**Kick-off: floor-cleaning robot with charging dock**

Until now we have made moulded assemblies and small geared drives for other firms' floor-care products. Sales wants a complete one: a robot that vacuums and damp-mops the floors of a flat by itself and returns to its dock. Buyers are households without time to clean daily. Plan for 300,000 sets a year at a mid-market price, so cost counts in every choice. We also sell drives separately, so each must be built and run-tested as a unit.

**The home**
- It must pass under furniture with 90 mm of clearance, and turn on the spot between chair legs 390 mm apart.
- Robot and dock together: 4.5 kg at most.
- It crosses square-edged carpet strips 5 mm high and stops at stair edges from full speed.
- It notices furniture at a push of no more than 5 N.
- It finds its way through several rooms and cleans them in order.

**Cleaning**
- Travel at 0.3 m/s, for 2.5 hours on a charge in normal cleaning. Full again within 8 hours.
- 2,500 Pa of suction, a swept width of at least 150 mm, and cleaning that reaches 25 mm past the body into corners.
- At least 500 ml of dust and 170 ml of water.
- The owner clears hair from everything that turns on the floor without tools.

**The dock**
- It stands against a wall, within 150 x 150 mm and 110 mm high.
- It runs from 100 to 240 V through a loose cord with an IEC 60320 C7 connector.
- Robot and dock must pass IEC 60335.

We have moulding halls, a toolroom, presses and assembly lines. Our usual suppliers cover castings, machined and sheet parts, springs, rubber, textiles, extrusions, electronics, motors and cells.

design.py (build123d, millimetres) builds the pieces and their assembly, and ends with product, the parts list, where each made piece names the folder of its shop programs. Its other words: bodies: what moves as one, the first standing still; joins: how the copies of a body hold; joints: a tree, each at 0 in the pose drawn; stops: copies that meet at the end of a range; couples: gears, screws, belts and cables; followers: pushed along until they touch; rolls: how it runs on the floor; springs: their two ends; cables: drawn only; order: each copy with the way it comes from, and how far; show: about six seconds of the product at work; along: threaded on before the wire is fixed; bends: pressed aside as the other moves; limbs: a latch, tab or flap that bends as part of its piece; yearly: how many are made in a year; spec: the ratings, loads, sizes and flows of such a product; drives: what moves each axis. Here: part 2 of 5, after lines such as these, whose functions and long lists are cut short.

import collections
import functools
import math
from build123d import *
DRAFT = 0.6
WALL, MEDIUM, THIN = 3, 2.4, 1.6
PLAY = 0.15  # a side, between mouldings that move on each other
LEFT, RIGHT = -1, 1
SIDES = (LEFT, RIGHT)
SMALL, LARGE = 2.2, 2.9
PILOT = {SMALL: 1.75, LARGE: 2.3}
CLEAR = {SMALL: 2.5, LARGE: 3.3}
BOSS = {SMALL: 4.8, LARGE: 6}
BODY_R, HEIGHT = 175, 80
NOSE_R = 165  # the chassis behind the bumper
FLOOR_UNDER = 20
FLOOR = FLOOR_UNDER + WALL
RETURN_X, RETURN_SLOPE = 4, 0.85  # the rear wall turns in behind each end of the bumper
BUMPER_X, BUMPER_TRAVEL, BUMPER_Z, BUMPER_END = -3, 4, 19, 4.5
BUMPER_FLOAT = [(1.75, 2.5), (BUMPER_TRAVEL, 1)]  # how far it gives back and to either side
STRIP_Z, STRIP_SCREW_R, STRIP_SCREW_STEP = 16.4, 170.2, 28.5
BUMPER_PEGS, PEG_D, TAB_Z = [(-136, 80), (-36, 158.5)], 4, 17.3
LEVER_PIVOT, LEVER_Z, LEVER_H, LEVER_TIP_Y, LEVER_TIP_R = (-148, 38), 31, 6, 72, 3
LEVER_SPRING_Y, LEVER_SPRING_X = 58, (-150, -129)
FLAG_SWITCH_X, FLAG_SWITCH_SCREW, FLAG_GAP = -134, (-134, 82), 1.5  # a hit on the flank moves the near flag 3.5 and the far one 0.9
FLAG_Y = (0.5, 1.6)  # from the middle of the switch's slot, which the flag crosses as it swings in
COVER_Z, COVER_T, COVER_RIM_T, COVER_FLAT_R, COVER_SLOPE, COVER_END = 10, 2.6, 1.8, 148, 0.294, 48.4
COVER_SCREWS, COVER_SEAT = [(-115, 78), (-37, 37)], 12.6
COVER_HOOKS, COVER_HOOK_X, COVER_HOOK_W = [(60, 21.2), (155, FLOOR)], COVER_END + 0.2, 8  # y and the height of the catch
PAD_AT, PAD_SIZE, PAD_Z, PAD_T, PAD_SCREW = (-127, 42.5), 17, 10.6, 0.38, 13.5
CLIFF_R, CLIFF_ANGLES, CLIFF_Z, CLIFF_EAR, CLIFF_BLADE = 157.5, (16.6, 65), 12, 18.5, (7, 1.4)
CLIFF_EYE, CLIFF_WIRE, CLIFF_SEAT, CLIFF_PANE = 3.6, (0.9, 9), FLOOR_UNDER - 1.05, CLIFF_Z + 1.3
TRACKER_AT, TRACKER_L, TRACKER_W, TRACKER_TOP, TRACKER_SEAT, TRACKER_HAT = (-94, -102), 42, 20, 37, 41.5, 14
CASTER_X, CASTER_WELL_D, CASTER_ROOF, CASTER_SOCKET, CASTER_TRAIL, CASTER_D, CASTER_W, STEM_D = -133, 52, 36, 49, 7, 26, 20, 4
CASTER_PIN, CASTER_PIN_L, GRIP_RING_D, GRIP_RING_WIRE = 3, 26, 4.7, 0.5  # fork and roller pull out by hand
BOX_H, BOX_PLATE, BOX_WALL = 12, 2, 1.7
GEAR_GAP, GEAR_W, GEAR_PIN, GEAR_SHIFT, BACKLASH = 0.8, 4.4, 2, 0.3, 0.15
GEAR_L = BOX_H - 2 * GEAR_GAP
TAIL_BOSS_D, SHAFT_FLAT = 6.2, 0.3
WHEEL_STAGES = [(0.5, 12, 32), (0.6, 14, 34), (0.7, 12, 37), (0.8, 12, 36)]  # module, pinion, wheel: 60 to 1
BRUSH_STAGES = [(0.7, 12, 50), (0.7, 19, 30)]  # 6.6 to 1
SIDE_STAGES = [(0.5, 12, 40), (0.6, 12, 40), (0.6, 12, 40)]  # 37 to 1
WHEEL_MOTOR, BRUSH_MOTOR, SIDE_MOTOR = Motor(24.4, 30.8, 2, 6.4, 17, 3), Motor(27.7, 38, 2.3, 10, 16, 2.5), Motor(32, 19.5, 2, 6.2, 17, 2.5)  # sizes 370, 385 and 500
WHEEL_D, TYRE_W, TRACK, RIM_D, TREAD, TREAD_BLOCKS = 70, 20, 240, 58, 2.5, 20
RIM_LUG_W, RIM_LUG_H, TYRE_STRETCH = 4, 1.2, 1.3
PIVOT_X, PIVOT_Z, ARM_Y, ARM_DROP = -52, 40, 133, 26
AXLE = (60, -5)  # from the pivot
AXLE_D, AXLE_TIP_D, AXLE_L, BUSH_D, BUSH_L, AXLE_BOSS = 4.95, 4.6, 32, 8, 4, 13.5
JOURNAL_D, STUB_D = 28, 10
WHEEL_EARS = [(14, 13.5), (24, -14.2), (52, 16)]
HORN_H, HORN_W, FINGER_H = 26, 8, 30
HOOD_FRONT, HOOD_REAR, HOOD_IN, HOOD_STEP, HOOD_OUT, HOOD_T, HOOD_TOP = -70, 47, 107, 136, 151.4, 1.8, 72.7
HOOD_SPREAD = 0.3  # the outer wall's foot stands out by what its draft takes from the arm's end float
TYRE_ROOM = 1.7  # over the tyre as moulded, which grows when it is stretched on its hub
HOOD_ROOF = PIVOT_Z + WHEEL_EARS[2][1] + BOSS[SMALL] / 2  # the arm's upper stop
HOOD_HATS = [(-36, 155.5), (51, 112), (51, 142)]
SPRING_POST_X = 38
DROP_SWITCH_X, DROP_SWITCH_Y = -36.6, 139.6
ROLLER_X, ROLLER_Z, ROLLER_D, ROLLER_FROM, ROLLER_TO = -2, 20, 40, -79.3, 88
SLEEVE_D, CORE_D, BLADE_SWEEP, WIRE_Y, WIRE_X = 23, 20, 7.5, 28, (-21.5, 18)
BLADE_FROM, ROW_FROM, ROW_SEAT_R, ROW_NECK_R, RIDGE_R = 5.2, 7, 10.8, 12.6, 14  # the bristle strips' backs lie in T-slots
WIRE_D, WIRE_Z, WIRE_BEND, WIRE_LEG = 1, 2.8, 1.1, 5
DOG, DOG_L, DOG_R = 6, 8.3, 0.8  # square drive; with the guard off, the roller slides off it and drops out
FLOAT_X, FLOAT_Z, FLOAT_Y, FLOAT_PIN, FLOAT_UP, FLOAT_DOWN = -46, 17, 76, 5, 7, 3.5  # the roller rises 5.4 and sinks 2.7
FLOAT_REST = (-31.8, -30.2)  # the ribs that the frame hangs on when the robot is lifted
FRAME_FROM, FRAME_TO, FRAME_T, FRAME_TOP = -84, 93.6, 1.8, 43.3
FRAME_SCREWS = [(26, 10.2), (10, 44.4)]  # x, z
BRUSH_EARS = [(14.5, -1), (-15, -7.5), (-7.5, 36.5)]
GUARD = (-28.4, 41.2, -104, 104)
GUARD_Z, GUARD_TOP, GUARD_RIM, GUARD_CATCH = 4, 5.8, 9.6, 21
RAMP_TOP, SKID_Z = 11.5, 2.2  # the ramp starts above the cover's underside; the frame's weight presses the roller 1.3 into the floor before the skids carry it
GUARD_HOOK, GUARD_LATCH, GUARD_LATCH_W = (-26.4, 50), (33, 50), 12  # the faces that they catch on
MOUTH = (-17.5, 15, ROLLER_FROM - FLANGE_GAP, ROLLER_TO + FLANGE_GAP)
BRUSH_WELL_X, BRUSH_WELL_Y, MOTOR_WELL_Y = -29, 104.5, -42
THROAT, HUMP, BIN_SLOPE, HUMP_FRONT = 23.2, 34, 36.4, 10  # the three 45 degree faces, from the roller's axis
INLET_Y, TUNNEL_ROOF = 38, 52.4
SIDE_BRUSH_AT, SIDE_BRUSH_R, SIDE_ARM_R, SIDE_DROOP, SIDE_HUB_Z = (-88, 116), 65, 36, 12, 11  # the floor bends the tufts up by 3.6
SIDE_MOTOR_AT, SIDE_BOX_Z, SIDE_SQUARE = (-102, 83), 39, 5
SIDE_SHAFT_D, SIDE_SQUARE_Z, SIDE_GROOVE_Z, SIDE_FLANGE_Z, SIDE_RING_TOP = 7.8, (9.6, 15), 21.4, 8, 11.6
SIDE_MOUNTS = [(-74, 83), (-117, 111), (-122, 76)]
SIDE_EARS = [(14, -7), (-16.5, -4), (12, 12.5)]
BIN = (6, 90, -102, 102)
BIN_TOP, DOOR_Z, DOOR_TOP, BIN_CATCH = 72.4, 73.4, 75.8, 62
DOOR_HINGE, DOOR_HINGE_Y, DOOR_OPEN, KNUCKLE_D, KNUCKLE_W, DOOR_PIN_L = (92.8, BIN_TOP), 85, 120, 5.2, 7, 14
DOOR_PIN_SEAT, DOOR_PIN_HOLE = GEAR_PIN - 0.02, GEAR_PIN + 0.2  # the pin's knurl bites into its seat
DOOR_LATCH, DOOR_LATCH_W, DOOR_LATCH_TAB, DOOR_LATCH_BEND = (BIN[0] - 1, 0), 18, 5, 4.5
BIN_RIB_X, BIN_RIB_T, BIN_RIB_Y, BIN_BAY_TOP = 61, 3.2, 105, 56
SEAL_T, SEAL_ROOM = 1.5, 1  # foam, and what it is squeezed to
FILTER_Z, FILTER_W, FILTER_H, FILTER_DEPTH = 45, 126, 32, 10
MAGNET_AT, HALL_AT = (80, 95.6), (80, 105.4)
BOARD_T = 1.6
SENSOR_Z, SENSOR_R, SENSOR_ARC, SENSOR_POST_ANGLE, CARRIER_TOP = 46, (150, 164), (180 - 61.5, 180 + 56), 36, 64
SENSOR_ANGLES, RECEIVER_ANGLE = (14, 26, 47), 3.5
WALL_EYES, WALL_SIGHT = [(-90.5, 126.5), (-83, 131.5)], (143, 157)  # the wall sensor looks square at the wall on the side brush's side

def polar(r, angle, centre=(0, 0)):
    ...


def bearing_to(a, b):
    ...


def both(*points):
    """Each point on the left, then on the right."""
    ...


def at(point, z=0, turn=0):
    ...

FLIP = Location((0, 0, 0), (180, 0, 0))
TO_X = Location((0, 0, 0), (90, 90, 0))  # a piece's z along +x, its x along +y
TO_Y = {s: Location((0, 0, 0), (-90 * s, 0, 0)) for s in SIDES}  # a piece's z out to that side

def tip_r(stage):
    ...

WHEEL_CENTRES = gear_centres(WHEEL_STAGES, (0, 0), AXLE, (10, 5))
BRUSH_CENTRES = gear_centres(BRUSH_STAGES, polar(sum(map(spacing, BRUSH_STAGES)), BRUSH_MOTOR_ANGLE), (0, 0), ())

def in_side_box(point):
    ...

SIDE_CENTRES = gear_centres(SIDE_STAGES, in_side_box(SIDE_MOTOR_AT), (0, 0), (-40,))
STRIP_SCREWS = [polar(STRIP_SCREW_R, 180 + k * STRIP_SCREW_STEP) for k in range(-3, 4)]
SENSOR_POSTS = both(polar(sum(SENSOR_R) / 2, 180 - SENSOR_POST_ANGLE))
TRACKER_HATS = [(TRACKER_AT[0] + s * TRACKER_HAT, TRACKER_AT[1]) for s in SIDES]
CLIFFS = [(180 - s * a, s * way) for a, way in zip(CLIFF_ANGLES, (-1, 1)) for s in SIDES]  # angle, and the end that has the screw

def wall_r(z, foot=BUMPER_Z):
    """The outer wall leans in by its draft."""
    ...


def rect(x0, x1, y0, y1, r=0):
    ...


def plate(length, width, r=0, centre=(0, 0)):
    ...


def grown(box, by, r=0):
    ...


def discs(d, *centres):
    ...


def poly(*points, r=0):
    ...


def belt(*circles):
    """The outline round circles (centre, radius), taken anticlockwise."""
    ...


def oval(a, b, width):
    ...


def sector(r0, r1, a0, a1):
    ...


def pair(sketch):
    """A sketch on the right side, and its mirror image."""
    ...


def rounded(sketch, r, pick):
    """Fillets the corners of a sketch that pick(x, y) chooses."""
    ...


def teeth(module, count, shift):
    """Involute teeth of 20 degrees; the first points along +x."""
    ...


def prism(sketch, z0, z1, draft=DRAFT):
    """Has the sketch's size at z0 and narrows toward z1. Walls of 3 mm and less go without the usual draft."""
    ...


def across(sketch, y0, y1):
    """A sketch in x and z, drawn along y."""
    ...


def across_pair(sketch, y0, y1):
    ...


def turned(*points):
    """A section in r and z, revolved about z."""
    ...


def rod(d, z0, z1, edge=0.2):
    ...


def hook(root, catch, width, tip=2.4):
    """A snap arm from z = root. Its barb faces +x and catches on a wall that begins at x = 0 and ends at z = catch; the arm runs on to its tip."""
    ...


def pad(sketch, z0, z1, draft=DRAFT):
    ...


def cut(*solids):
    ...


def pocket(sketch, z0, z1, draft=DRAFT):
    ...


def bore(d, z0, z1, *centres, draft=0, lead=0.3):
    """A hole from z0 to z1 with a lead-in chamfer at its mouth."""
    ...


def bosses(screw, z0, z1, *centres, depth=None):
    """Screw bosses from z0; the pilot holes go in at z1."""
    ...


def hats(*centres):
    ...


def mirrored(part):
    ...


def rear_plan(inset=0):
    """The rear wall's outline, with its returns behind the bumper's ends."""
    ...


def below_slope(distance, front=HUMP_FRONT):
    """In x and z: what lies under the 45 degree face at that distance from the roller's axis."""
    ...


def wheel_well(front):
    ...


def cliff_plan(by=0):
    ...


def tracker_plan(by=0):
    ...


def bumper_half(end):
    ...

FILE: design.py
def make_bumper_strip():
    """Screwed under the bumper. The windows in its tabs float on the chassis' pegs; the springs draw their V ends onto the pegs, which centres it."""
    pegs = [(x - BUMPER_X, y) for x, y in BUMPER_PEGS]
    reach = discs(2 * NOSE_R + 6)
    tabs = (rect(-170, pegs[0][0] + 6, pegs[0][1] - 7.5, pegs[0][1] + 7.5, 3) & reach) + (rect(pegs[1][0] - 10, pegs[1][0] + 6, pegs[1][1] - 7, 180, 3) & reach)
    corners = [(0, 0), *((-back, aside) for back, aside in BUMPER_FLOAT), *((-back, -aside) for back, aside in BUMPER_FLOAT[::-1])]
    window = belt(*((corner, PEG_D / 2) for corner in corners))
    with BuildPart() as strip:
        add(turned((NOSE_R + 1.5, STRIP_Z), (BODY_R - 2, STRIP_Z), (BODY_R - 1, STRIP_Z + 1), (BODY_R - 1, BUMPER_Z), (NOSE_R + 1.5, BUMPER_Z)))
        add(prism(bumper_half(BUMPER_END - 1), 0, HEIGHT, 0), mode=Mode.INTERSECT)
        pad(pair(tabs), TAB_Z, BUMPER_Z)
        with Locations(*both(*pegs)):
            pocket(window, BUMPER_Z, STRIP_Z)
        pocket(discs(4.6, *STRIP_SCREWS), STRIP_Z, STRIP_Z + 1.3)
        pocket(discs(CLEAR[SMALL], *STRIP_SCREWS), STRIP_Z, BUMPER_Z)
    return strip.part


def in_lever(x, y):
    return x - LEVER_PIVOT[0], y - LEVER_PIVOT[1]


def make_bumper_lever():
    """Pushes the bumper out; its flag enters the optical switch. Turned over, it serves on the left."""
    reach = wall_r(LEVER_Z) - WALL - LEVER_TIP_R
    tip = in_lever(BUMPER_X - math.sqrt(reach ** 2 - LEVER_TIP_Y ** 2), LEVER_TIP_Y)
    seat, flag = in_lever(LEVER_SPRING_X[0], LEVER_SPRING_Y), in_lever(FLAG_SWITCH_X - FLAG_GAP, LEVER_TIP_Y)
    outline = discs(8.4) + oval((0, 0), tip, 2.6) + discs(2 * LEVER_TIP_R, tip) + rect(tip[0], flag[0], tip[1] + FLAG_Y[0], tip[1] + FLAG_Y[1]) + rect(seat[0] - 3, seat[0], seat[1] - 3, seat[1] + 3)
    with BuildPart() as lever:
        for way in SIDES:
            pad(outline - discs(2.6, tip), 0, way * LEVER_H / 2)
            bore(5 + 2 * PLAY, way * LEVER_H / 2, 0)
        add(at(seat) * TO_X * rod(3.2, -1, 3, 0.4))
    return lever.part


def sensor_arc(inset=0):
    return sector(SENSOR_R[0] + inset, SENSOR_R[1] - inset, *SENSOR_ARC)


def make_sensor_carrier():
    """A black hood whose fins part the infrared sensors and the two dock receivers."""
    seat, roof = SENSOR_Z + BOARD_T, CARRIER_TOP - THIN
    with BuildPart() as carrier:
        pad(sensor_arc(), roof, CARRIER_TOP)
        wall = sector(SENSOR_R[0], SENSOR_R[0] + THIN, *SENSOR_ARC)
        angles = (180, 180 - 52, SENSOR_ARC[1] - 1, *(180 + s * a for a in (7.5, 20, 41, *SENSOR_ANGLES) for s in SIDES))
        fins = [at((0, 0), 0, a) * rect(SENSOR_R[0] + 1, SENSOR_R[1] - 0.5, -THIN / 2, THIN / 2) for a in angles]
        fins += [rect(x + 3, x + 3 + THIN, 0, 200) & sensor_arc(0.5) for x, _ in WALL_EYES]
        pad(wall + fins, roof, seat)
        pad(discs(9.4, *SENSOR_POSTS), roof, seat)
        pocket(discs(6.4, *SENSOR_POSTS), CARRIER_TOP, seat + 2)
        pocket(discs(CLEAR[LARGE], *SENSOR_POSTS), seat, seat + 2)
    return carrier.part


# Underside
def under_cover(by=0):
    """What lies under the bottom cover's outer face, lifted by so much: a bowl, dished round the side brush."""
    z = COVER_Z + by
    bowl = turned((0, 0), (180, 0), (180, z + (180 - COVER_FLAT_R) * COVER_SLOPE), (COVER_FLAT_R, z), (0, z))
    return bowl + at(SIDE_BRUSH_AT) * turned((0, 0), (47, 0), (47, z - 1), (16, z + 4.6), (0, z + 4.6))


def make_bottom_cover():
    top, caster = COVER_Z + COVER_T, (CASTER_X, 0)
    with BuildPart() as cover:
        pad((discs(2 * NOSE_R) + rear_plan(0.4)) & rect(-200, COVER_END, -200, 200), COVER_Z, FLOOR, 0)
        add(under_cover(COVER_RIM_T) + prism(discs(2 * COVER_FLAT_R + 8), 0, top, 0), mode=Mode.INTERSECT)
        pocket(rect(-200, RETURN_X - 1, -200, 200), STRIP_Z - 0.2, FLOOR, 0)  # the bumper's strip floats over this edge
        pad(discs(CASTER_WELL_D + 3.6, caster), COVER_Z, FLOOR_UNDER - 0.2)
        pad(discs(9.6, *both(*COVER_SCREWS)), top - 1, COVER_SEAT + THIN)
        # Seats of the brush frame's trunnions, and its lower stops
        pad(pair(plate(2, 4, centre=(FLOAT_X, FLOAT_Y + 6.6))), top, FLOAT_Z - FLOAT_PIN / 2 - PLAY)
        sunk = math.radians(FLOAT_DOWN)
        pad(pair(rect(*FLOAT_REST, FLOAT_Y - 2, FLOAT_Y + 6)), top, FLOAT_Z - FLOAT_PIN / 2 / math.cos(sunk) - (FLOAT_REST[1] - FLOAT_X) * math.tan(sunk))
        # Rings carry the bumper's tabs
        pad((discs(12, *both(*BUMPER_PEGS)) - discs(9, *both(*BUMPER_PEGS))) & discs(2 * NOSE_R - 3), top, TAB_Z - 0.2)
        # Ribs stiffen the bars round the brush, and bear on the chassis
        tyre = TRACK / 2 - TYRE_W / 2 - 1.1
        ribs = pair(rect(-36, COVER_END - 0.2, tyre - THIN, tyre)) + rect(COVER_END - 0.2 - THIN, COVER_END - 0.2, -tyre, tyre)
        pad(ribs - pair(plate(6, COVER_HOOK_W + 3, centre=(COVER_END, COVER_HOOKS[0][0]))), top, FLOOR_UNDER)
        # Hooks hold the rear bar and the wings up; with its screws out, the cover slides ahead off them
        for y, catch in COVER_HOOKS:
            with Locations(*both((COVER_HOOK_X, y))):
                add(hook(top, catch, COVER_HOOK_W, 1.7))
        cut(under_cover())
        pocket(discs(CASTER_WELL_D + 0.4, caster), COVER_Z, FLOOR_UNDER)
        pocket(discs(6.6, *both(*COVER_SCREWS)), COVER_Z, COVER_SEAT)
        pocket(pair(plate(24, 24, 4, PAD_AT)), COVER_Z, COVER_Z + 1, 25)
        cliffs = [at(polar(CLIFF_R, a), 0, a) * (cliff_plan(0.6) + rect(3, 12, -16.5, 16.5)) for a, _ in CLIFFS]
        openings = [rect(BRUSH_WELL_X, 44.5, -BRUSH_WELL_Y - 0.5, BRUSH_WELL_Y + 0.5, 1), rect(FLOAT_LUG[0] - 1, FLOAT_LUG[1] + 1, 0, BRUSH_WELL_Y + 2.6), pair(wheel_well(-42)), tracker_plan(0.2), discs(29, SIDE_BRUSH_AT),
                    pair(plate(PAD_SIZE + 1, PAD_SIZE + 1, 1, PAD_AT)), discs(CLEAR[LARGE], *both(*COVER_SCREWS)), *cliffs]
        cut(*(prism(opening, COVER_Z, FLOOR, 0) for opening in openings))
    return cover.part


def strip_section(points, thickness, radius):
    """In x and z: a bent strip along its centre line."""
    with BuildLine() as line:
        FilletPolyline(*points, radius=radius + thickness / 2)
    path = line.wire()
    start = Plane(path.position_at(0), x_dir=(0, 0, 1), z_dir=path.tangent_at(0))
    return Solid.sweep(start * Face.make_rect(100, thickness), path)


PAD_LINE = [(-PAD_SIZE / 2, PAD_Z + PAD_T / 2), (PAD_SIZE / 2 - PAD_T / 2, PAD_Z + PAD_T / 2), (PAD_SIZE / 2 - PAD_T / 2, FLOOR_UNDER - PAD_T / 2), (PAD_SCREW + 4, FLOOR_UNDER - PAD_T / 2)]


def make_charging_pad():
    with BuildPart() as contact:
        add(TO_Y[LEFT] * strip_section(PAD_LINE, PAD_T, PAD_T))
        add(prism(rect(PAD_LINE[0][0], PAD_LINE[-1][0], -PAD_SIZE / 2, PAD_SIZE / 2, 1), 0, FLOOR, 0), mode=Mode.INTERSECT)
        pocket(discs(CLEAR[SMALL], (PAD_SCREW, 0)), FLOOR_UNDER - 1, FLOOR)
    return contact.part


def make_cliff_housing():
    """Smoked cup whose window is split by the shade's blade; one ear takes the screw, the other a peg."""
    ears = both((0, CLIFF_EAR))
    with BuildPart() as housing:
        pad(cliff_plan(), FLOOR_UNDER, CLIFF_Z)
        fillet(housing.edges().group_by(Axis.Z)[0], 1)
        pad(oval(*ears, 5.6), FLOOR_UNDER, FLOOR_UNDER - THIN)
        pocket(cliff_plan(-1.1), FLOOR_UNDER, CLIFF_SEAT)
        pocket(cliff_plan(-1.6), CLIFF_SEAT, CLIFF_PANE)
        pocket(plate(CLIFF_BLADE[0] + 0.1, CLIFF_BLADE[1] + 0.1), CLIFF_PANE, CLIFF_Z)
        pocket(discs(CLEAR[SMALL], *ears), FLOOR_UNDER, FLOOR_UNDER - THIN)
    return housing.part


def make_cliff_shade():
    """A black chamber each for emitter and receiver, and a blade through the window: only light from the floor gets from one to the other."""
    with BuildPart() as shade:
        pad(plate(CLIFF_BLADE[0] + 0.2, 2 * CLIFF_EYE + 7.2, 1), CLIFF_SEAT, CLIFF_PANE)
        pad(plate(*CLIFF_BLADE), CLIFF_PANE, CLIFF_Z)
        pocket(pair(plate(4.8, 4.8, centre=(0, CLIFF_EYE))), CLIFF_SEAT, CLIFF_PANE)
    return shade.part


TRACKER_SCREWS = [(TRACKER_AT[0], TRACKER_AT[1] + s * 14) for s in SIDES]
TRACKER_EYES = [(TRACKER_AT[0], TRACKER_AT[1] + s * 5.5) for s in SIDES]


def make_tracker_funnel():
    """Shades the optical floor tracker."""
    with BuildPart() as funnel:
        pad(tracker_plan(), FLOOR, COVER_Z + 0.2)
        pad(tracker_plan(), FLOOR, TRACKER_TOP)
        hats(*TRACKER_HATS)
        pocket(tracker_plan(-1.3), COVER_Z + 0.2, TRACKER_TOP - THIN, 1.5)
        bosses(SMALL, TRACKER_TOP, TRACKER_SEAT, *TRACKER_SCREWS, depth=TRACKER_SEAT - TRACKER_TOP + THIN)
        pocket(discs(8.4, *TRACKER_EYES), TRACKER_TOP, TRACKER_TOP - THIN)
    return funnel.part


FORK_PLATE, FORK_ROOF, FORK_CHEEK = 15, CASTER_D + 2.2, CASTER_W / 2 + 0.5


def make_caster_fork():
    """The axle snaps up into blind seats in its cheeks."""
    axle, room = (CASTER_TRAIL, CASTER_D / 2), CASTER_D / 2 + 1
    box = (CASTER_TRAIL - room, CASTER_TRAIL + room, -FORK_CHEEK, FORK_CHEEK)
    with BuildPart() as fork:
        add(turned((0, FORK_PLATE), (22.5, FORK_PLATE), (24, FORK_PLATE + 1.5), (24, FORK_PLATE + 3), (22.4, FORK_PLATE + 3), (21.6, FORK_PLATE + THIN), (0, FORK_PLATE + THIN)))
        pad(grown(box, THIN, 6), FORK_PLATE + THIN, FORK_ROOF + THIN)
        pad(discs(8), FORK_ROOF + THIN, CASTER_ROOF - 0.05)
        pocket(grown(box, 0, 4.4), FORK_PLATE, FORK_ROOF)
        cheek = belt((axle, 3.6), ((axle[0] + 5, FORK_PLATE + 0.5), 0.6), ((axle[0] - 5, FORK_PLATE + 0.5), 0.6))
        add(across_pair(cheek, FORK_CHEEK - 1, FORK_CHEEK + 5) & prism(pair(rect(-10, 24, FORK_CHEEK, FORK_CHEEK + 3.8)), FORK_PLATE + THIN, 5))
        mouth = poly((axle[0] - 1.3, axle[1]), (axle[0] - 1.3, axle[1] - 1.4), (axle[0] - 1.9, axle[1] - 4), (axle[0] + 1.9, axle[1] - 4), (axle[0] + 1.3, axle[1] - 1.4), (axle[0] + 1.3, axle[1]))
        cut(across(discs(CASTER_PIN - 0.04, axle) + mouth, -CASTER_PIN_L / 2 - 0.1, CASTER_PIN_L / 2 + 0.1))
        bore(STEM_D - 0.08, CASTER_ROOF - 0.05, FORK_ROOF)
    return fork.part


def make_caster_roller():
    half, r = CASTER_W / 2, CASTER_D / 2
    with BuildPart() as roller:
        with BuildSketch(Plane.XZ):
            with BuildLine():
                ThreePointArc((r - 2.6, -half), (r, 0), (r - 2.6, half))
                Polyline((r - 2.6, half), (r - 3.9, half), (r - 4.1, 1), (3.3, 1), (3.1, half), (1.75, half), (1.6, 0),
                         (1.75, -half), (3.1, -half), (3.3, -1), (r - 4.1, -1), (r - 3.9, -half), (r - 2.6, -half))
            make_face()
        revolve(axis=Axis.Z)
    return roller.part


STEM_GROOVE = (STEM_D - 0.8, CASTER_SOCKET - 0.7 - FORK_ROOF, CASTER_SOCKET + 0.1 - FORK_ROOF)  # diameter, from, to
STEM_L = STEM_GROOVE[2] + 2
STEM_PROFILE = [(0, -1.2), (2.8, -1.2), (3, -1), (3, 0), (STEM_D / 2 + 0.15, 0), (STEM_D / 2, 0.15), (STEM_D / 2, STEM_L - 0.8), (STEM_D / 2 - 0.5, STEM_L), (0, STEM_L)]


def make_caster_stem():
    """Pressed into the fork up to its head. A grip ring in its groove springs open in the upper cone of the chassis' socket, and closes at a firm pull."""
    groove_d, low, high = STEM_GROOVE
    with BuildPart() as stem:
        add(turned(*STEM_PROFILE))
        pocket(discs(STEM_D + 1) - discs(groove_d), low, high)
    return stem.part


# Gears and gearboxes
def toothed_wheel(stage, hub_d):
    """A gear from z = 0, cored out between hub and rim."""
    module, _, count = stage
    pad(teeth(module, count, -GEAR_SHIFT), 0, GEAR_W, 0)
    pocket(discs(module * (count - 3.1) - 2.8) - discs(hub_d), 0, GEAR_W - 2)


def compound_gear(stages, k):
    """The wheel of one stage with the pinion of the next."""
    module, count, _ = stages[k + 1]
    with BuildPart() as gear:
        toothed_wheel(stages[k], 5.4)
        pad(teeth(module, count, GEAR_SHIFT), GEAR_W, GEAR_L, 0)
        if module * count > 12:
            pocket(discs(module * count - 4) - discs(4.6), GEAR_L, GEAR_W)
        for mouth in (0, GEAR_L):
            bore(GEAR_PIN + 0.2 + round(abs(mouth - GEAR_W) / 50, 2), mouth, GEAR_W, draft=math.degrees(0.01), lead=0.2)
    return gear.part


def motor_pinion(motor, stage):
    """Pressed on the shaft's flat; the cover keeps it on."""
    d = motor.shaft - 0.06
    with BuildPart() as pinion:
        pad(teeth(stage[0], stage[1], GEAR_SHIFT), 0, GEAR_W + 0.4, 0)
        pocket(discs(d) & rect(-d, d / 2 - SHAFT_FLAT, -d, d), 0, GEAR_W + 0.4, 0)
        bore(d, 0, 0.5, lead=0.25)
    return pinion.part


def make_motor_pinion():
    return motor_pinion(WHEEL_MOTOR, WHEEL_STAGES[0])


def make_brush_pinion():
    return motor_pinion(BRUSH_MOTOR, BRUSH_STAGES[0])


def make_first_gear():
    return compound_gear(WHEEL_STAGES, 0)


def make_second_gear():
    return compound_gear(WHEEL_STAGES, 1)


def make_third_gear():
    return compound_gear(WHEEL_STAGES, 2)


def make_brush_gear():
    return compound_gear(BRUSH_STAGES, 0)


def make_side_first_gear():
    return compound_gear(SIDE_STAGES, 0)


def make_side_second_gear():
    return compound_gear(SIDE_STAGES, 1)


def make_axle_gear():
    with BuildPart() as gear:
        toothed_wheel(WHEEL_STAGES[-1], 9)
        pad(discs(9), GEAR_W, GEAR_L)
        bore(AXLE_TIP_D - 0.08, 0, GEAR_L)
    return gear.part


def make_roller_gear():
    """Its hub sits in a 688 bearing and ends in the square that drives the roller."""
    shoulder, end = GEAR_W + 1, GEAR_W + GEAR_GAP + 6.4
    with BuildPart() as gear:
        toothed_wheel(BRUSH_STAGES[-1], 9)
        pad(discs(10), GEAR_W, shoulder)
        add(rod(8.04, shoulder - 1, end, 0.3))
        pad(plate(DOG, DOG, DOG_R), end, end + DOG_L - 0.6)
        pad(plate(DOG - 0.17, DOG - 0.17, DOG_R), end + DOG_L - 0.6, end + DOG_L, 35)
        pocket(discs(4), 0, end - 1.5)
        pocket(discs(2.8), end - 1.5, end + DOG_L - 1.5)
    return gear.part


SIDE_GEAR_Z = SIDE_BOX_Z - BOX_H + GEAR_GAP


def side_groove(shift, outer):
    """In r and z: flanks of 45 degrees, so that a firm pull takes the brush off."""
    root, middle = SIDE_SHAFT_D / 2 - 0.6, SIDE_GROOVE_Z + shift
    return [(outer, middle - 0.3 - outer + root), (root, middle - 0.3), (root, middle + 0.3), (outer, middle + 0.3 + outer - root)]


def make_side_output_gear():
    """Runs in the case and the cover; its square turns the side brush, whose clips hold in the groove."""
    square_top, square_end = (z - SIDE_GEAR_Z for z in SIDE_SQUARE_Z[::-1])
    with BuildPart() as gear:
        toothed_wheel(SIDE_STAGES[-1], 10)
        pad(discs(5.2), GEAR_W, GEAR_L)
        add(rod(4, GEAR_L - 1, GEAR_L + GEAR_GAP + BOX_PLATE, 0.3))
        pad(discs(SIDE_SHAFT_D), 0, square_top)
        cut(turned(*side_groove(-SIDE_GEAR_Z, SIDE_SHAFT_D / 2 + 0.2)))
        pad(plate(SIDE_SQUARE, SIDE_SQUARE, 0.6), square_top, square_end)
        pocket(discs(2.6), square_end, GEAR_L - 1.5)
    return gear.part


def gear_places(stages, centres, up=1):
    """Where the motor's pinion and each gear lie in their box, turned so that the teeth mesh."""
    centres = [(x, up * y) for x, y in centres]
    turns = [0]
    for (_, pinion, wheel), a, b in reversed(list(zip(stages, centres, centres[1:]))):
        line = bearing_to(a, b)
        turns.insert(0, line - (180 - (line + 180 - turns[0]) * wheel) / pinion % 360)
    places = [at(centres[0], BOX_H - GEAR_GAP - GEAR_W - 0.2, turns[0])]
    for k, (centre, turn) in enumerate(zip(centres[1:], turns[1:])):
        places.append(at(centre, GEAR_GAP, turn) if k % 2 else at(centre, BOX_H - GEAR_GAP, turn) * FLIP)
    return places


def motor_turn(centres):
    return bearing_to(*centres[:2])


def motor_screws(motor, centres):
    return [polar(motor.holes / 2, motor_turn(centres) + 90 * s, centres[0]) for s in SIDES]


def box_room(stages, centres, order, by=0):
    radii = [12.6, *(round(tip_r(stage) + 0.8, 1) for stage in stages)]
    return belt(*((centres[k], radii[k] + by) for k in order))


def box_outline(stages, centres, order, ears):
    return box_room(stages, centres, order, BOX_WALL) + discs(BOSS[SMALL], *ears)


def gear_case(motor, stages, centres, order, ears):
    """Floor and wall, the motor's seat, the sockets of the gear pins and the cover's bosses."""
    outline = box_outline(stages, centres, order, ears)
    pad(outline, -BOX_PLATE, 0)
    pad(outline, 0, BOX_H)
    pocket(box_room(stages, centres, order) - discs(BOSS[SMALL] - 0.2, *ears), BOX_H, 0)
    bore(PILOT[SMALL], BOX_H, 0, *ears, draft=DRAFT)
    pad(discs(4.4, *centres[1:-1]), 0, GEAR_GAP - 0.2)
    bore(GEAR_PIN - 0.02, GEAR_GAP - 0.2, -1, *centres[1:-1], lead=0.2)
    bore(motor.boss + 0.1, -BOX_PLATE, 0, centres[0])
    pocket(discs(motor.screw + 0.3, *motor_screws(motor, centres)), -BOX_PLATE, 0)


def gear_cover(stages, centres, order, ears):
    """From z = 0 up. Its sockets carry the far end of each gear pin, and locate it."""
    pad(box_outline(stages, centres, order, ears), 0, BOX_PLATE)
    pad(discs(4.4, *centres[1:-1]), 0, 0.2 - GEAR_GAP)
    bore(GEAR_PIN + 0.05, 0.2 - GEAR_GAP, 1.05, *centres[1:-1], lead=0.2)
    pocket(discs(CLEAR[SMALL], *ears), 0, BOX_PLATE)


WHEEL_BOX = (WHEEL_STAGES, WHEEL_CENTRES, (0, 4, 3), WHEEL_EARS)
ROLLER_BOX = (BRUSH_STAGES, BRUSH_CENTRES, (0, 1, 2, 1), BRUSH_EARS)
SIDE_BRUSH_BOX = (SIDE_STAGES, SIDE_CENTRES, (0, 2, 3, 1), SIDE_EARS)


# Wheel modules
@functools.cache
def make_left_gear_case():
    """The swinging arm: its sleeve holds the motor and is the inner pivot; the disc closes the wheel's hub."""
    shoulder, end = HOOD_IN + HOOD_T + 0.3 - ARM_Y, HOOD_IN - 1 - ARM_Y
    with BuildPart() as case:
        pad(discs(RIM_D - 2, AXLE), -BOX_PLATE, 0)
        pad(discs(JOURNAL_D + 2.8), 0, shoulder, 1)
        gear_case(WHEEL_MOTOR, *WHEEL_BOX)
        pad(discs(RIM_D - 5.4, AXLE) - discs(RIM_D - 8, AXLE), -BOX_PLATE, -5)
        pad(discs(JOURNAL_D), shoulder, end, 0.8)
        bore(WHEEL_MOTOR.d + 1, end, -BOX_PLATE, draft=0.9)
        pad(discs(BUSH_D + 4.4, AXLE), -BOX_PLATE, -AXLE_BOSS)
        pocket(discs(AXLE_D + 1.6, AXLE), 0, -AXLE_BOSS, 1.5)
        bore(BUSH_D - 0.06, -AXLE_BOSS, BUSH_L - AXLE_BOSS, AXLE)
        bore(BUSH_D - 0.06, 0, 0.5 - BUSH_L, AXLE)
    return case.part


def make_right_gear_case():
    return mirrored(make_left_gear_case())


@functools.cache
def make_left_gear_cover():
    """Carries the outer pivot, and the horn for the spring with the finger for the drop switch."""
    shoulder = HOOD_OUT - HOOD_T - 0.4 - ARM_Y - BOX_H
    with BuildPart() as cover:
        pad(oval((0, 0), (0, FINGER_H - 2), HORN_W) - discs(3, (0.5, HORN_H)), 0, BOX_PLATE)
        gear_cover(*WHEEL_BOX)
        pad(discs(STUB_D + 3), BOX_PLATE, shoulder)
        add(rod(STUB_D, BOX_PLATE, shoulder + 3, 0.4))
        pocket(discs(STUB_D - 3.2), shoulder + 3, BOX_PLATE)
        pad(discs(3, (0, FINGER_H)), 0, -6)
        pad(discs(8, AXLE), 0, 0.2 - GEAR_GAP)
        pocket(discs(10, AXLE), BOX_PLATE, BOX_PLATE - 0.5)
    return cover.part


def make_right_gear_cover():
    return mirrored(make_left_gear_cover())


def keyed_rim(way, stretch=0):
    """A lug under every second block of that half of the tread."""
    step, r = 360 / TREAD_BLOCKS, (RIM_D - stretch) / 2
    first = 0 if way == LEFT else 1.5 * step
    return discs(2 * r) + [at((0, 0), 0, first + 2 * k * step) * rect(r - 1, r + RIM_LUG_H, -RIM_LUG_W / 2, RIM_LUG_W / 2) for k in range(TREAD_BLOCKS // 2)]


def make_wheel_hub():
    """Closed on the inboard side, z = 0. Two staggered rows of lugs key the tyre, round the rim and both ways along it."""
    depth = TYRE_W - 0.5
    with BuildPart() as hub:
        for way, end in zip(SIDES, (0, depth)):
            pad(keyed_rim(way), HUB_MIDDLE, end)
        ribs = [at((0, 0), 0, 60 * k) * rect(0, RIM_D / 2, -0.6, 0.6) for k in range(6)]
        pocket(discs(RIM_D - 3.8), depth, 8, 1)
        pocket(discs(RIM_D - 4.6) - (discs(10) + ribs), 8, 2, 1.5)
        pad(discs(9.6), 8, ARM_Y - AXLE_BOSS - 0.3 - HUB_Y)
        pocket(discs(8.4), 0, 1.2)
        bore(AXLE_D - 0.08, 1.2, depth)
        pocket(discs(AXLE_D + 0.6), depth, 6.2, 1)
    return hub.part


HUB_MIDDLE = TYRE_W / 2 - 0.5
HUB_Y = TRACK / 2 - HUB_MIDDLE


def make_tyre():
    """Two staggered rows of blocks on a band that is stretched over the hub."""
    band, step = WHEEL_D / 2 - TREAD, 360 / TREAD_BLOCKS
    with BuildPart() as tyre:
        for way, turn in zip(SIDES, (0, step / 2)):
            blocks = [sector(band - 1, WHEEL_D / 2, turn + k * step - 4.8, turn + k * step + 4.8) for k in range(TREAD_BLOCKS)]
            pad(discs(2 * band) + blocks, 0, way * TYRE_W / 2)
        with Locations((0, 0, 0)):
            add(turned((0, -TYRE_W), (WHEEL_D / 2 - 12.4, -TYRE_W), (WHEEL_D / 2 + 6.6, 0), (WHEEL_D / 2 - 12.4, TYRE_W), (0, TYRE_W)), mode=Mode.INTERSECT)
        for way in SIDES:
            pocket(keyed_rim(way, TYRE_STRETCH), 0, way * TYRE_W / 2, -DRAFT)
    return tyre.part


AXLE_STEP = ARM_Y + 0.2 - HUB_Y - 1.2
AXLE_PROFILE = [(0, -1.5), (3.7, -1.5), (4, -1.2), (4, 0), (AXLE_D / 2 + 0.15, 0), (AXLE_D / 2, 0.15), (AXLE_D / 2, AXLE_STEP), (AXLE_TIP_D / 2, AXLE_STEP + 0.5),
                (AXLE_TIP_D / 2, AXLE_L - 0.5), (AXLE_TIP_D / 2 - 0.4, AXLE_L), (0, AXLE_L)]


def make_axle():
    """Knurled where hub and gear are pressed on."""
    with BuildPart() as axle:
        add(turned(*AXLE_PROFILE))
    return axle.part


BUSH_BORE = AXLE_D + 0.07  # the hub and the axle gear keep the two bushes in their seats
BUSH_PROFILE = [(BUSH_BORE / 2, 0), (BUSH_D / 2 - 0.35, 0), (BUSH_D / 2 - 0.15, 0.2), (BUSH_D / 2, 0.2),
                (BUSH_D / 2, BUSH_L - 0.2), (BUSH_D / 2 - 0.15, BUSH_L - 0.2), (BUSH_D / 2 - 0.35, BUSH_L), (BUSH_BORE / 2, BUSH_L)]


def make_bush():
    with BuildPart() as bush:
        add(turned(*BUSH_PROFILE))
    return bush.part


def hood_body(inset=0):
    """High over the tyre, low over the gear case."""
    def level(y0, y1, front, top, r):
        plan = rounded(rect(HOOD_FRONT + inset, HOOD_REAR - inset, y0, y1), 7 - inset, lambda x, y: x < 0 and y > HOOD_STEP + 5) if y1 > HOOD_STEP + 5 else rect(HOOD_FRONT + inset, HOOD_REAR - inset, y0, y1)
        return prism(plan, FLOOR, HEIGHT) & across(rect(front + inset, HOOD_REAR + r / 5 - inset, -40, top - inset, r - inset), 0, 200)
    return level(HOOD_IN + inset, HOOD_OUT + HOOD_SPREAD - inset, HOOD_FRONT - 1.5, HOOD_ROOF + HOOD_T, 10) + level(HOOD_IN + inset, HOOD_STEP - inset, -34, HOOD_TOP, 26)


def pivot_notches(side=RIGHT):
    notches = []
    for d, y in ((JOURNAL_D, HOOD_IN), (STUB_D, HOOD_OUT - HOOD_T)):
        arch = belt(((PIVOT_X, PIVOT_Z), d / 2 + PLAY), ((PIVOT_X, 0), d / 2 + PLAY + 0.45))
        notches.append(across(arch, side * (y - 1), side * (y + HOOD_T + 1)))
    return notches

@functools.cache
def make_right_wheel_housing():
    """Closes the pivots from above, stops the arm both ways, and anchors its spring."""
    roof, swing, horn_y = HOOD_ROOF + HOOD_T, math.radians(ARM_DROP), ARM_Y + BOX_H + BOX_PLATE / 2
    slot_end = PIVOT_X + HORN_W / 2 / math.cos(swing) + (roof - PIVOT_Z) * math.tan(swing) + 0.03
    with BuildPart() as housing:
        add(hood_body())
        hats(*HOOD_HATS)
        # The spring hooks into a notch that the deck closes; three fences keep the harness off its coils
        pad(rect(SPRING_POST_X - 0.1, SPRING_POST_X + 8, horn_y - 1.2, horn_y + 1.2), roof - 4, HOOD_TOP)
        pocket(plate(1.6, 4, centre=(SPRING_POST_X + 3.2, horn_y)), HOOD_TOP, PIVOT_Z + HORN_H - 0.6)
        pad(Sketch([plate(8, 1.4, centre=(x, horn_y - 4.1)) for x in (-16, 6, 28)]), roof - 1, HOOD_TOP)
        pad(plate(9.3, 8.6, 0.5, (DROP_SWITCH_X + 3.25, DROP_SWITCH_Y)) - plate(6.42, 5.72, centre=(DROP_SWITCH_X + 3.25, DROP_SWITCH_Y)), roof, roof + 1.5)
        cut(hood_body(HOOD_T), *pivot_notches())
        # The crown is hollowed over the tread
        cut(across(discs(WHEEL_D + 2 * TYRE_ROOM, (PIVOT_X + AXLE[0], PIVOT_Z + AXLE[1])), (TRACK - TYRE_W) / 2, (TRACK + TYRE_W) / 2))
        pocket(rect(PIVOT_X - HORN_W / 2 - 1, slot_end, horn_y - 1.6, horn_y + 1.6) + rect(PIVOT_X - 2, PIVOT_X + 2, horn_y - 7.6, horn_y), HOOD_ROOF, roof)
    return housing.part


def make_left_wheel_housing():
    return mirrored(make_right_wheel_housing())


# Main brush
def tunnel(inset=0, low=GUARD_TOP):
    """In x and z: round ahead of the roller, flat where the air leaves for the bin."""
    r, rear = FRAME_TOP - ROLLER_Z - inset, ROLLER_X + 25 - inset
    total, lean = ROLLER_X + ROLLER_Z + (THROAT - inset) * math.sqrt(2), math.tan(math.radians(DRAFT))
    top = ROLLER_Z + r
    with BuildSketch() as section:
        with BuildLine():
            Polyline((ROLLER_X - r, ROLLER_Z), (ROLLER_X - r - (ROLLER_Z - low) * lean, low), (rear + (total - rear - low) * lean, low), (rear, total - rear), (total - top, top), (ROLLER_X, top))
            ThreePointArc((ROLLER_X, top), polar(r, 135, (ROLLER_X, ROLLER_Z)), (ROLLER_X - r, ROLLER_Z))
        make_face()
    return section.sketch


CAP_D, CAP_L = 30.6, 6
FLOAT_LUG = (14.5, 21)
LUG_TOP = FLOAT_Z + (FLOOR_UNDER - FLOAT_Z - (FLOAT_LUG[1] - FLOAT_X) * math.sin(math.radians(FLOAT_UP))) / math.cos(math.radians(FLOAT_UP))


def cap_slot():
    """Wide enough for the roller's flange to slide through."""
    arch = belt(((ROLLER_X, ROLLER_Z), CAP_D / 2 + 0.02), ((ROLLER_X, -20), CAP_D / 2 + 0.42))
    return across(arch, FRAME_TO - 3, FRAME_TO + 1)


def under_ramp(by=0):
    """In x and z: what lies under the guard's leading face, lifted by so much."""
    return poly((GUARD[0], 0), (MOUTH[0], 0), (MOUTH[0], GUARD_Z + by), (GUARD[0], RAMP_TOP + by))


def on_ramp(x, foot=GUARD_TOP, top=RAMP_TOP + GUARD_TOP - GUARD_Z):
    return foot + (top - foot) * (MOUTH[0] - x) / (MOUTH[0] - GUARD[0])


def make_brush_frame():
    """The floating tunnel; the gear case closes its left end."""
    flange = GUARD_TOP + FRAME_T
    with BuildPart() as frame:
        add(across(tunnel(), FRAME_FROM, 100) & prism(rect(-50, 50, -100, FRAME_TO), GUARD_TOP, 50))
        pad(rect(20, GUARD[1] - 1.5, FRAME_FROM, FRAME_TO), GUARD_TOP, flange)
        for x, z in FRAME_SCREWS:
            add(across(discs(BOSS[SMALL], (x, z)) + rect(x - BOSS[SMALL] / 2, x + BOSS[SMALL] / 2, max(z - 7, GUARD_TOP), z), FRAME_FROM, FRAME_FROM + 8))
        add(across_pair(oval((FLOAT_X, FLOAT_Z), (ROLLER_X - 22, FLOAT_Z), FLOAT_PIN), FLOAT_Y, FLOAT_Y + 4))
        add([Location((FLOAT_X, s * FLOAT_Y, FLOAT_Z)) * TO_Y[s] * rod(FLOAT_PIN - 0.02, 2, 9, 0.4) for s in SIDES])
        pad(rect(*FLOAT_LUG, FRAME_TO - 1, BRUSH_WELL_Y + 2), LUG_TOP - THIN, LUG_TOP)
        add(TO_X * prism(poly((FRAME_TO - 1, LUG_TOP), (BRUSH_WELL_Y - 0.7, LUG_TOP), (FRAME_TO - 1, LUG_TOP + 13)), FLOAT_LUG[1] - 2.2, FLOAT_LUG[1] - 0.2))
        with Locations(*both(GUARD_HOOK)):
            pad(rect(0, 2.2, -5, 5), RAMP_TOP - 1, GUARD_CATCH)
        cut(across(tunnel(FRAME_T), FRAME_FROM, 100) & prism(rect(-50, 50, -100, FRAME_TO - FRAME_T), GUARD_TOP, 50), cap_slot())
        cut(across(under_ramp(GUARD_TOP - GUARD_Z), -100, 100))
        pocket(rect(10.5, 19.5, -INLET_Y, INLET_Y, 2), 25, 50, 0)
        with Locations(*both(GUARD_LATCH)):
            pocket(rect(-7.2, 0, -GUARD_LATCH_W / 2 - 0.4, GUARD_LATCH_W / 2 + 0.4), GUARD_TOP, flange)
        cut(across(discs(PILOT[SMALL], *FRAME_SCREWS), FRAME_FROM, FRAME_FROM + 6))
    return frame.part


FRAME_EARS = [(x - ROLLER_X, z - ROLLER_Z) for x, z in FRAME_SCREWS]


def make_brush_gear_case():
    """With the seat of a 688 bearing."""
    with BuildPart() as case:
        pad(at((-ROLLER_X, -ROLLER_Z)) * (tunnel(0, GUARD_TOP + 0.2) - under_ramp(GUARD_TOP + 0.2 - GUARD_Z)) + discs(6, *FRAME_EARS), -BOX_PLATE, 0)
        gear_case(BRUSH_MOTOR, *ROLLER_BOX)
        pad(discs(20), -BOX_PLATE, -6.4)
        pocket(discs(13.6), -5.2, -6.4)
        bore(15.95, 0, -5.2)
        pocket(discs(CLEAR[SMALL], *FRAME_EARS), -BOX_PLATE, 0)
    return case.part


def make_brush_gear_cover():
    with BuildPart() as cover:
        gear_cover(*ROLLER_BOX)
    return cover.part


ROLLER_L = ROLLER_TO - ROLLER_FROM
ROLLER = Location((ROLLER_X, ROLLER_TO, ROLLER_Z)) * TO_Y[LEFT]  # z runs from the cap's end to the drive's end


def make_roller_core():
    """A 688 bearing in its mouth; in its closed end a square socket that takes 8 of the drive's square with 0.1 a side."""
    floor = ROLLER_L - DOG_L - 0.2
    with BuildPart() as core:
        pad(discs(CORE_D), 0, ROLLER_L)
        pocket(discs(16.7), 0, 2.2, 6)
        bore(15.95, 2.2, 5, lead=0.14)
        pocket(discs(15), 5, floor - THIN, 0.55)
        pocket(plate(DOG + 0.2, DOG + 0.2, DOG_R), ROLLER_L, floor)
        with PolarLocations(0, 4):
            pocket(discs(13.4) & rect(DOG / 2 + 1.5, CORE_D, -3, 3), ROLLER_L, floor + 1)
    return core.part


def chevron_plan(thickness, start, end):
    """A V that stands on the roller along +y, from start to so far short of the drive's end."""
    line = [(-BLADE_SWEEP, 0), (BLADE_SWEEP, ROLLER_L / 2), (-BLADE_SWEEP, ROLLER_L)]
    plan = poly(*((x - thickness / 2, -z) for x, z in line), *((x + thickness / 2, -z) for x, z in line[::-1]))
    return plan & rect(-ROLLER_D, ROLLER_D, -start, end - ROLLER_L)


def chevron(thickness, inner_r, outer_r, start=ROW_FROM, end=ROW_FROM, draft=0):
    """The V between two radii of the roller."""
    blade = TO_Y[RIGHT] * prism(chevron_plan(thickness, start, end), 2, ROLLER_D / 2 + 1, draft)
    return blade & prism(discs(2 * outer_r) - discs(2 * inner_r), 0, ROLLER_L, 0)


def row_back():
    """A bristle strip: its back is wider than its bristles."""
    return [chevron(2.8, ROW_SEAT_R, ROW_NECK_R), chevron(2, ROW_NECK_R - 0.5, ROLLER_D / 2)]


def wire_gaps():
    """Where the guard's wires pass."""
    return [TO_Y[RIGHT] * prism(plate(30, 4, centre=(0, s * WIRE_Y - ROLLER_TO)), 25, 14, 2) for s in SIDES]


def make_roller_sleeve():
    """Two chevron blades, two ridges that grip the bristle strips, and flanges that keep hair from the bearings."""
    with BuildPart() as sleeve:
        add(turned((0, 0), (15, 0), (15, 2), (SLEEVE_D / 2, 2), (SLEEVE_D / 2, ROLLER_L - 2), (15, ROLLER_L - 2), (15, ROLLER_L), (0, ROLLER_L)))
        blade = chevron(2.8, CORE_D / 2, ROLLER_D / 2, BLADE_FROM, 1, 2.5) - wire_gaps()
        ridge, slot = chevron(5.8, CORE_D / 2, RIDGE_R, BLADE_FROM, BLADE_FROM, 1), row_back()
        with PolarLocations(0, 2):
            add(blade)
        with PolarLocations(0, 2, 90):
            add(ridge)
            cut(*slot)
        pocket(discs(CORE_D - 0.5), 0, ROLLER_L)
    return sleeve.part


def make_roller_cap():
    """Its stub carries the inner ring of a 688 bearing; it fills the frame's slot and stands on the guard."""
    def outline(inset=0):
        return (discs(CAP_D - 2 * inset) & rect(-CAP_D, CAP_D, 0, CAP_D)) + rect(inset - CAP_D / 2, CAP_D / 2 - inset, GUARD_TOP - ROLLER_Z + inset, 0)

    with BuildPart() as cap:
        pad(outline(), -2, -0.4)
        pad(discs(10), -0.4, 0)
        add(rod(8.04, -1, 5.4, 0.4))
        pad(outline(), -2, -CAP_L)
        pocket(outline(THIN) - discs(8), -CAP_L, -2)
        pocket(discs(4.6), -CAP_L, 3.8)
    return cap.part


def guard_windows():
    x, y = GUARD_HOOK
    return pair(rect(x - 0.2, x + 1.8, y - 4.2, y + 4.2))


def guard_latch():
    """A hairpin spring: a finger presses its tab ahead, and the barb leaves the frame's flange."""
    catch, top = GUARD_TOP + FRAME_T, 16
    profile = poly((-6.7, GUARD_TOP), (-5.2, GUARD_TOP), (-5, top - 1.4), (-1.7, top - 1.4), (-1.5, GUARD_TOP), (-1.45, GUARD_Z - 0.8), (-0.15, GUARD_Z - 0.8), (-0.1, GUARD_TOP),
                   (-0.1, catch), (0.7, catch), (0.7, catch + 0.4), (-0.2, catch + 2.8), (-0.3, top), (-6.4, top))
    return across(profile, -GUARD_LATCH_W / 2, GUARD_LATCH_W / 2)


WIRE_KNEE = on_ramp(WIRE_X[0], WIRE_Z, RAMP_TOP) - WIRE_Z
WIRE_LINE = [(WIRE_X[0], 0, WIRE_KNEE + 3.5), (WIRE_X[0], 0, WIRE_KNEE), (MOUTH[0], 0, 0), (WIRE_X[1], 0, 0), (WIRE_X[1], 0, WIRE_LEG)]


@functools.cache
def make_guard_wire():
    with BuildPart() as wire:
        with BuildLine() as path:
            FilletPolyline(*WIRE_LINE, radius=WIRE_BEND)
        with BuildSketch(Plane(WIRE_LINE[0])):
            Circle(WIRE_D / 2)
        sweep(path=path.line)
    return wire.part


WIRES = [at((0, s * WIRE_Y), WIRE_Z) for s in SIDES]


def guard_body():
    cap_end, thickness = ROLLER_TO + CAP_L + 0.2, GUARD_TOP - GUARD_Z
    with BuildPart() as guard:
        pad(grown(GUARD, 0, 2), GUARD_Z, GUARD_TOP)
        chamfer(guard.edges().group_by(Axis.Z)[0], 0.9)
        pad(grown(GUARD, 0, 2) - grown(GUARD, -1.2, 0.8), GUARD_TOP, GUARD_RIM)
        # The leading face is a ramp of 35 degrees, on which a sill lifts the frame and then the robot
        add(across(under_ramp(thickness), -110, 110) & prism(grown(GUARD, 0, 2), GUARD_TOP, 20))
        cut(across(under_ramp(), -110, 110))
        pocket(grown(MOUTH, 0, 1), GUARD_Z, GUARD_TOP)
        pocket(guard_windows(), GUARD_Z, GUARD_CATCH, 0)
        with Locations(*both(GUARD_HOOK)):
            add(hook(on_ramp(GUARD_HOOK[0]) - 0.4, GUARD_CATCH, 8, 1.8))
        with Locations(*both(GUARD_LATCH)):
            pocket(rect(-5.2, 6, -10, 10, 1.5), GUARD_Z, GUARD_TOP)
            add(guard_latch())
        # The ramp's ribs run out at its top; the two wide ones hold the wires
        rib = poly((GUARD[0] + 0.3, RAMP_TOP - 0.24), (MOUTH[0], WIRE_Z), (MOUTH[0], GUARD_TOP - 1), (GUARD[0] + 0.3, RAMP_TOP + 0.4))
        add([across_pair(rib, y - width / 2, y + width / 2) for y, width in ((12, 1.2), (WIRE_Y, 3.6), (40, 1.2), (60, 1.2))])
        pad(discs(3.6, *both((WIRE_X[0], WIRE_Y))), on_ramp(WIRE_X[0]) - 0.5, WIRE_Z + WIRE_LINE[0][2] + 1)
        # Skids, the wires' rear anchors, and the rib that the lip is bonded to
        pad(Sketch() + [plate(9, 9, 3, (29, y)) for y in (-72, -24, 24, 72)], GUARD_Z, SKID_Z, 50)
        pad(pair(rect(MOUTH[1], WIRE_X[1] + 2.2, WIRE_Y - 1.8, WIRE_Y + 1.8)) + rect(20, 21.4, MOUTH[2], MOUTH[3]), GUARD_Z, WIRE_Z)
        pad(discs(3.6, *both((WIRE_X[1], WIRE_Y))), GUARD_TOP, GUARD_TOP + 3)
        # A braced rib behind the cap keeps the roller on its square
        pad(rect(ROLLER_X - 5, ROLLER_X + 5, cap_end, cap_end + THIN) + rect(ROLLER_X - 0.7, ROLLER_X + 0.7, cap_end + 1, cap_end + 6), GUARD_TOP, ROLLER_Z - 2)
    return guard.part


def make_brush_guard():
    """Moulded round the ends of its two wires."""
    body, wires = guard_body(), [place * make_guard_wire() for place in WIRES]
    with BuildPart() as guard:
        add(body)
        cut(*wires)
    return guard.part


def die_cut(sketch, thickness):
    with BuildPart() as sheet:
        extrude(sketch, thickness, dir=(0, 0, 1))
    return sheet.part


LIP_H = 2.6  # it wipes the floor when the skids ride on it


def make_guard_lip():
    return die_cut(rect(MOUTH[2], MOUTH[3], 0, LIP_H, 0.5), 1)


BELLOWS_MOUTH, BELLOWS_FOLD, BELLOWS_T = (-7.3, 9.3, -INLET_Y - 2, INLET_Y + 2), 3.2, 1.1
BELLOWS_FOOT = THROAT + 0.8
BELLOWS_PITCH = (HUMP - BELLOWS_FOOT) / 2


def bellows_folds(by=0):
    """The room inside its folds, grown by so much."""
    flare = math.degrees(math.atan(2 * BELLOWS_FOLD / BELLOWS_PITCH))
    cones = ((BELLOWS_FOOT, 1), (HUMP - BELLOWS_PITCH, -1), (HUMP - BELLOWS_PITCH, 1), (HUMP, -1))
    return [prism(grown(BELLOWS_MOUTH, by, 3.9 + by), crest, crest + way * BELLOWS_PITCH / 2, flare) for crest, way in cones]


def make_bellows():
    """Its upper flange is bonded to the chassis and its foot to the frame; two deep folds of 30 Shore A give to the frame's own weight. Its z points up the throat."""
    with BuildPart() as bellows:
        pad(rect(-16, 14, -INLET_Y - 8, INLET_Y + 8, 5) - grown(BELLOWS_MOUTH, 0, 3.9), HUMP, HUMP + 1)
        for outside, inside in zip(bellows_folds(BELLOWS_T), bellows_folds()):
            add(outside)
            cut(inside)
        pad(grown(BELLOWS_MOUTH, BELLOWS_T, 3.9 + BELLOWS_T) - grown(BELLOWS_MOUTH, -2, 1.9), THROAT, BELLOWS_FOOT)
    return bellows.part


def make_inlet_seal():
    return die_cut(grown(BELLOWS_MOUTH, 3.5, 7.4) - grown(BELLOWS_MOUTH, 0.5, 4.4), 2)


# Side brush
def make_side_gear_case():
    mounts = [in_side_box(p) for p in SIDE_MOUNTS]
    with BuildPart() as case:
        nearest = [min(SIDE_CENTRES, key=lambda c: math.dist(c, p)) for p in mounts]
        pad(Sketch() + [oval(p, c, 7) for p, c in zip(mounts, nearest)], -BOX_PLATE, 0)
        gear_case(SIDE_MOTOR, *SIDE_BRUSH_BOX)
        pad(discs(7), 0, GEAR_GAP - 0.2)
        bore(4 + 0.2, GEAR_GAP - 0.2, -BOX_PLATE)
        pocket(discs(CLEAR[LARGE], *mounts), -BOX_PLATE, 0)
    return case.part


def make_side_gear_cover():
    with BuildPart() as cover:
        gear_cover(*SIDE_BRUSH_BOX)
        pad(discs(10.4), 0, 0.2 - GEAR_GAP)
        bore(8, 0.2 - GEAR_GAP, BOX_PLATE)
    return cover.part


SIDE_ARMS = [at((0, 0), SIDE_HUB_Z, 60 + 120 * k) * Location((0, 0, 0), (0, 90 + SIDE_DROOP, 0)) for k in range(3)]
TUFT_ROOT = SIDE_ARM_R - 6
CLIP_R = SIDE_SHAFT_D / 2 + 0.05
CLIP_BARB = [(r + 0.1, z) for r, z in side_groove(0, CLIP_R - 0.1)]


@functools.cache
def make_side_brush_hub():
    """The hard core of the brush: a square socket, two clips, and a pierced flange that keys the soft arms on."""
    floor, top = SIDE_SQUARE_Z
    clip = poly((CLIP_R, top - 0.2), *CLIP_BARB, (CLIP_R + 1.1, CLIP_BARB[-1][1]), (CLIP_R + 1.2, top - 0.2))
    with BuildPart() as hub:
        pad(discs(15) - discs(1.8, *(polar(5.8, a) for a in (60, 120, 240, 300))), SIDE_FLANGE_Z, floor - 0.2)
        pad(plate(2 * CLIP_R + 2.7, SIDE_SQUARE + 3, 1.5), floor - 0.2, top - 0.2)
        pocket(plate(SIDE_SQUARE + 0.1, SIDE_SQUARE + 0.1, 0.6), top - 0.2, floor - 0.2)
        with PolarLocations(0, 2):
            add(across(clip, -3, 3) & prism(plate(20, 4.4), top - 0.2, SIDE_GROOVE_Z + 2))
    return hub.part


def make_side_brush():
    """Three soft arms, moulded round the hub's flange and the roots of their tufts."""
    hub = make_side_brush_hub()
    with BuildPart() as brush:
        with BuildSketch(Plane.XZ):
            with BuildLine():
                ThreePointArc((0, 5.4), (6, 5.9), (11, 7.6))
                Polyline((11, 7.6), (10.6, SIDE_RING_TOP), (8.8, SIDE_RING_TOP), (8.2, 10.6), (0, 10.6), (0, 5.4))
            make_face()
        revolve(axis=Axis.Z)
        with Locations(*SIDE_ARMS):
            add(turned((0, 9.4), (1.9, 9.4), (1.7, TUFT_ROOT - 3), (2.3, TUFT_ROOT - 1), (2.3, SIDE_ARM_R), (1.1, SIDE_ARM_R), (1.1, TUFT_ROOT), (0, TUFT_ROOT)))
        cut(hub)
        pocket(plate(SIDE_SQUARE + 1, SIDE_SQUARE + 1), SIDE_SQUARE_Z[0] - 0.3, SIDE_SQUARE_Z[1], 0)
    return brush.part


# Bin and air path
def bin_body(inset=0):
    return prism(grown(BIN, -inset, 5 - inset), BIN_TOP, FLOOR + inset, 0.7) - across(below_slope(BIN_SLOPE + inset, 0), -110, 110)


FILTER_SEAT = BIN[1] + 1


def filter_plan(by=0):
    return plate(FILTER_W + 2 * by, FILTER_H + 2 * by, 3 + by)


FILTER = Location((FILTER_SEAT, 0, FILTER_Z)) * TO_X


def make_bin():
    """Holds about 550 ml. Its ribs slide in the chassis and take the push of the filter's gasket."""
    with BuildPart() as tub:
        add(bin_body())
        add(FILTER * prism(filter_plan(4), 0, -2.2))
        pad(pair(rect(BIN_RIB_X - BIN_RIB_T / 2, BIN_RIB_X + BIN_RIB_T / 2, BIN[3] - 2, BIN_RIB_Y)), BIN_TOP, FLOOR)
        # The ledge of the door's latch, and a fork for each hinge
        with Locations(DOOR_LATCH):
            pad(rect(-0.1, 3, -DOOR_LATCH_W / 2 - 1, DOOR_LATCH_W / 2 + 1), BIN_TOP, BIN_CATCH)
        lug = discs(KNUCKLE_D, DOOR_HINGE) + poly((BIN[1] - 1, BIN_TOP), (BIN[1] - 1, BIN_TOP - 6), polar(KNUCKLE_D / 2 - 0.1, -45, DOOR_HINGE), DOOR_HINGE)
        cheeks = pair(plate(20, DOOR_PIN_L, centre=(BIN[1], DOOR_HINGE_Y)) - plate(22, KNUCKLE_W + 4 * PLAY, centre=(BIN[1], DOOR_HINGE_Y)))
        add(across(lug - discs(DOOR_PIN_SEAT, DOOR_HINGE), -100, 100) & (prism(cheeks, BIN_TOP, BIN_TOP - 7) + prism(cheeks, BIN_TOP, BIN_TOP + 3)))
        cut(bin_body(MEDIUM), FILTER * prism(filter_plan(1.4), 0, -5, 0))
        pocket(rect(19.2, 30.4, -INLET_Y, INLET_Y, 2), 25, 60, 0)
        pad(discs(8.6, MAGNET_AT) - discs(6.1, MAGNET_AT), FLOOR + MEDIUM, FLOOR + MEDIUM + 2.5)
    return tub.part


GRIPS = [(x, 0) for x in (34, 62)]
TAIL_REACH, TAIL_TIP = 3.2, 0.3  # the tail on each knuckle meets the bin's wall when the door is open
DOOR_TAIL = polar(TAIL_REACH, DOOR_OPEN - 180 + math.degrees(math.acos((DOOR_HINGE[0] - BIN[1] - TAIL_TIP) / TAIL_REACH)), DOOR_HINGE)


def latch_window():
    return rect(-0.25, 1, -DOOR_LATCH_W / 2 - 0.2, DOOR_LATCH_W / 2 + 0.2)


def make_bin_door():
    """Swings open on two pins at its rear; a finger pulls the latch's tab ahead to free it. The bin is lifted by its two finger wells."""
    web = poly((BIN[1] - 1, DOOR_Z), (BIN[1] + 0.2, DOOR_Z), DOOR_HINGE, (DOOR_HINGE[0], BIN_TOP + KNUCKLE_D / 2), (BIN[1], DOOR_TOP), (BIN[1] - 1, DOOR_TOP))
    knuckle = belt((DOOR_HINGE, KNUCKLE_D / 2), (DOOR_TAIL, TAIL_TIP)) + web
    knuckles = pair(plate(20, KNUCKLE_W, centre=(BIN[1], DOOR_HINGE_Y)))
    with BuildPart() as door:
        pad(grown(BIN, 0, 5) + at(DOOR_LATCH) * rect(-1.9, 4, -DOOR_LATCH_W / 2 - 2, DOOR_LATCH_W / 2 + 2), DOOR_Z, DOOR_TOP)
        add(across(knuckle - discs(DOOR_PIN_HOLE, DOOR_HINGE), -100, 100) & (prism(knuckles, DOOR_Z, DOOR_TOP) + prism(knuckles, DOOR_Z, BIN_TOP - 3)))
        pad(grown(BIN, -MEDIUM - 0.4, 2.4) - grown(BIN, -MEDIUM - 1.8, 1), DOOR_Z, DOOR_Z - 3)
        for centre in GRIPS:
            pad(plate(21, 47, 8, centre), DOOR_Z, DOOR_Z - 9, 8)
            pocket(plate(17.2, 43.2, 6.1, centre), DOOR_TOP, DOOR_Z - 9 + MEDIUM, 8)
        with Locations(DOOR_LATCH):
            pocket(latch_window(), DOOR_Z, DOOR_TOP)
            add(hook(DOOR_Z, BIN_CATCH, DOOR_LATCH_W, DOOR_LATCH_TAB))
    return door.part


def make_door_gasket():
    return die_cut(grown(BIN, 0, 5) - grown(BIN, -MEDIUM, 5 - MEDIUM), SEAL_T)
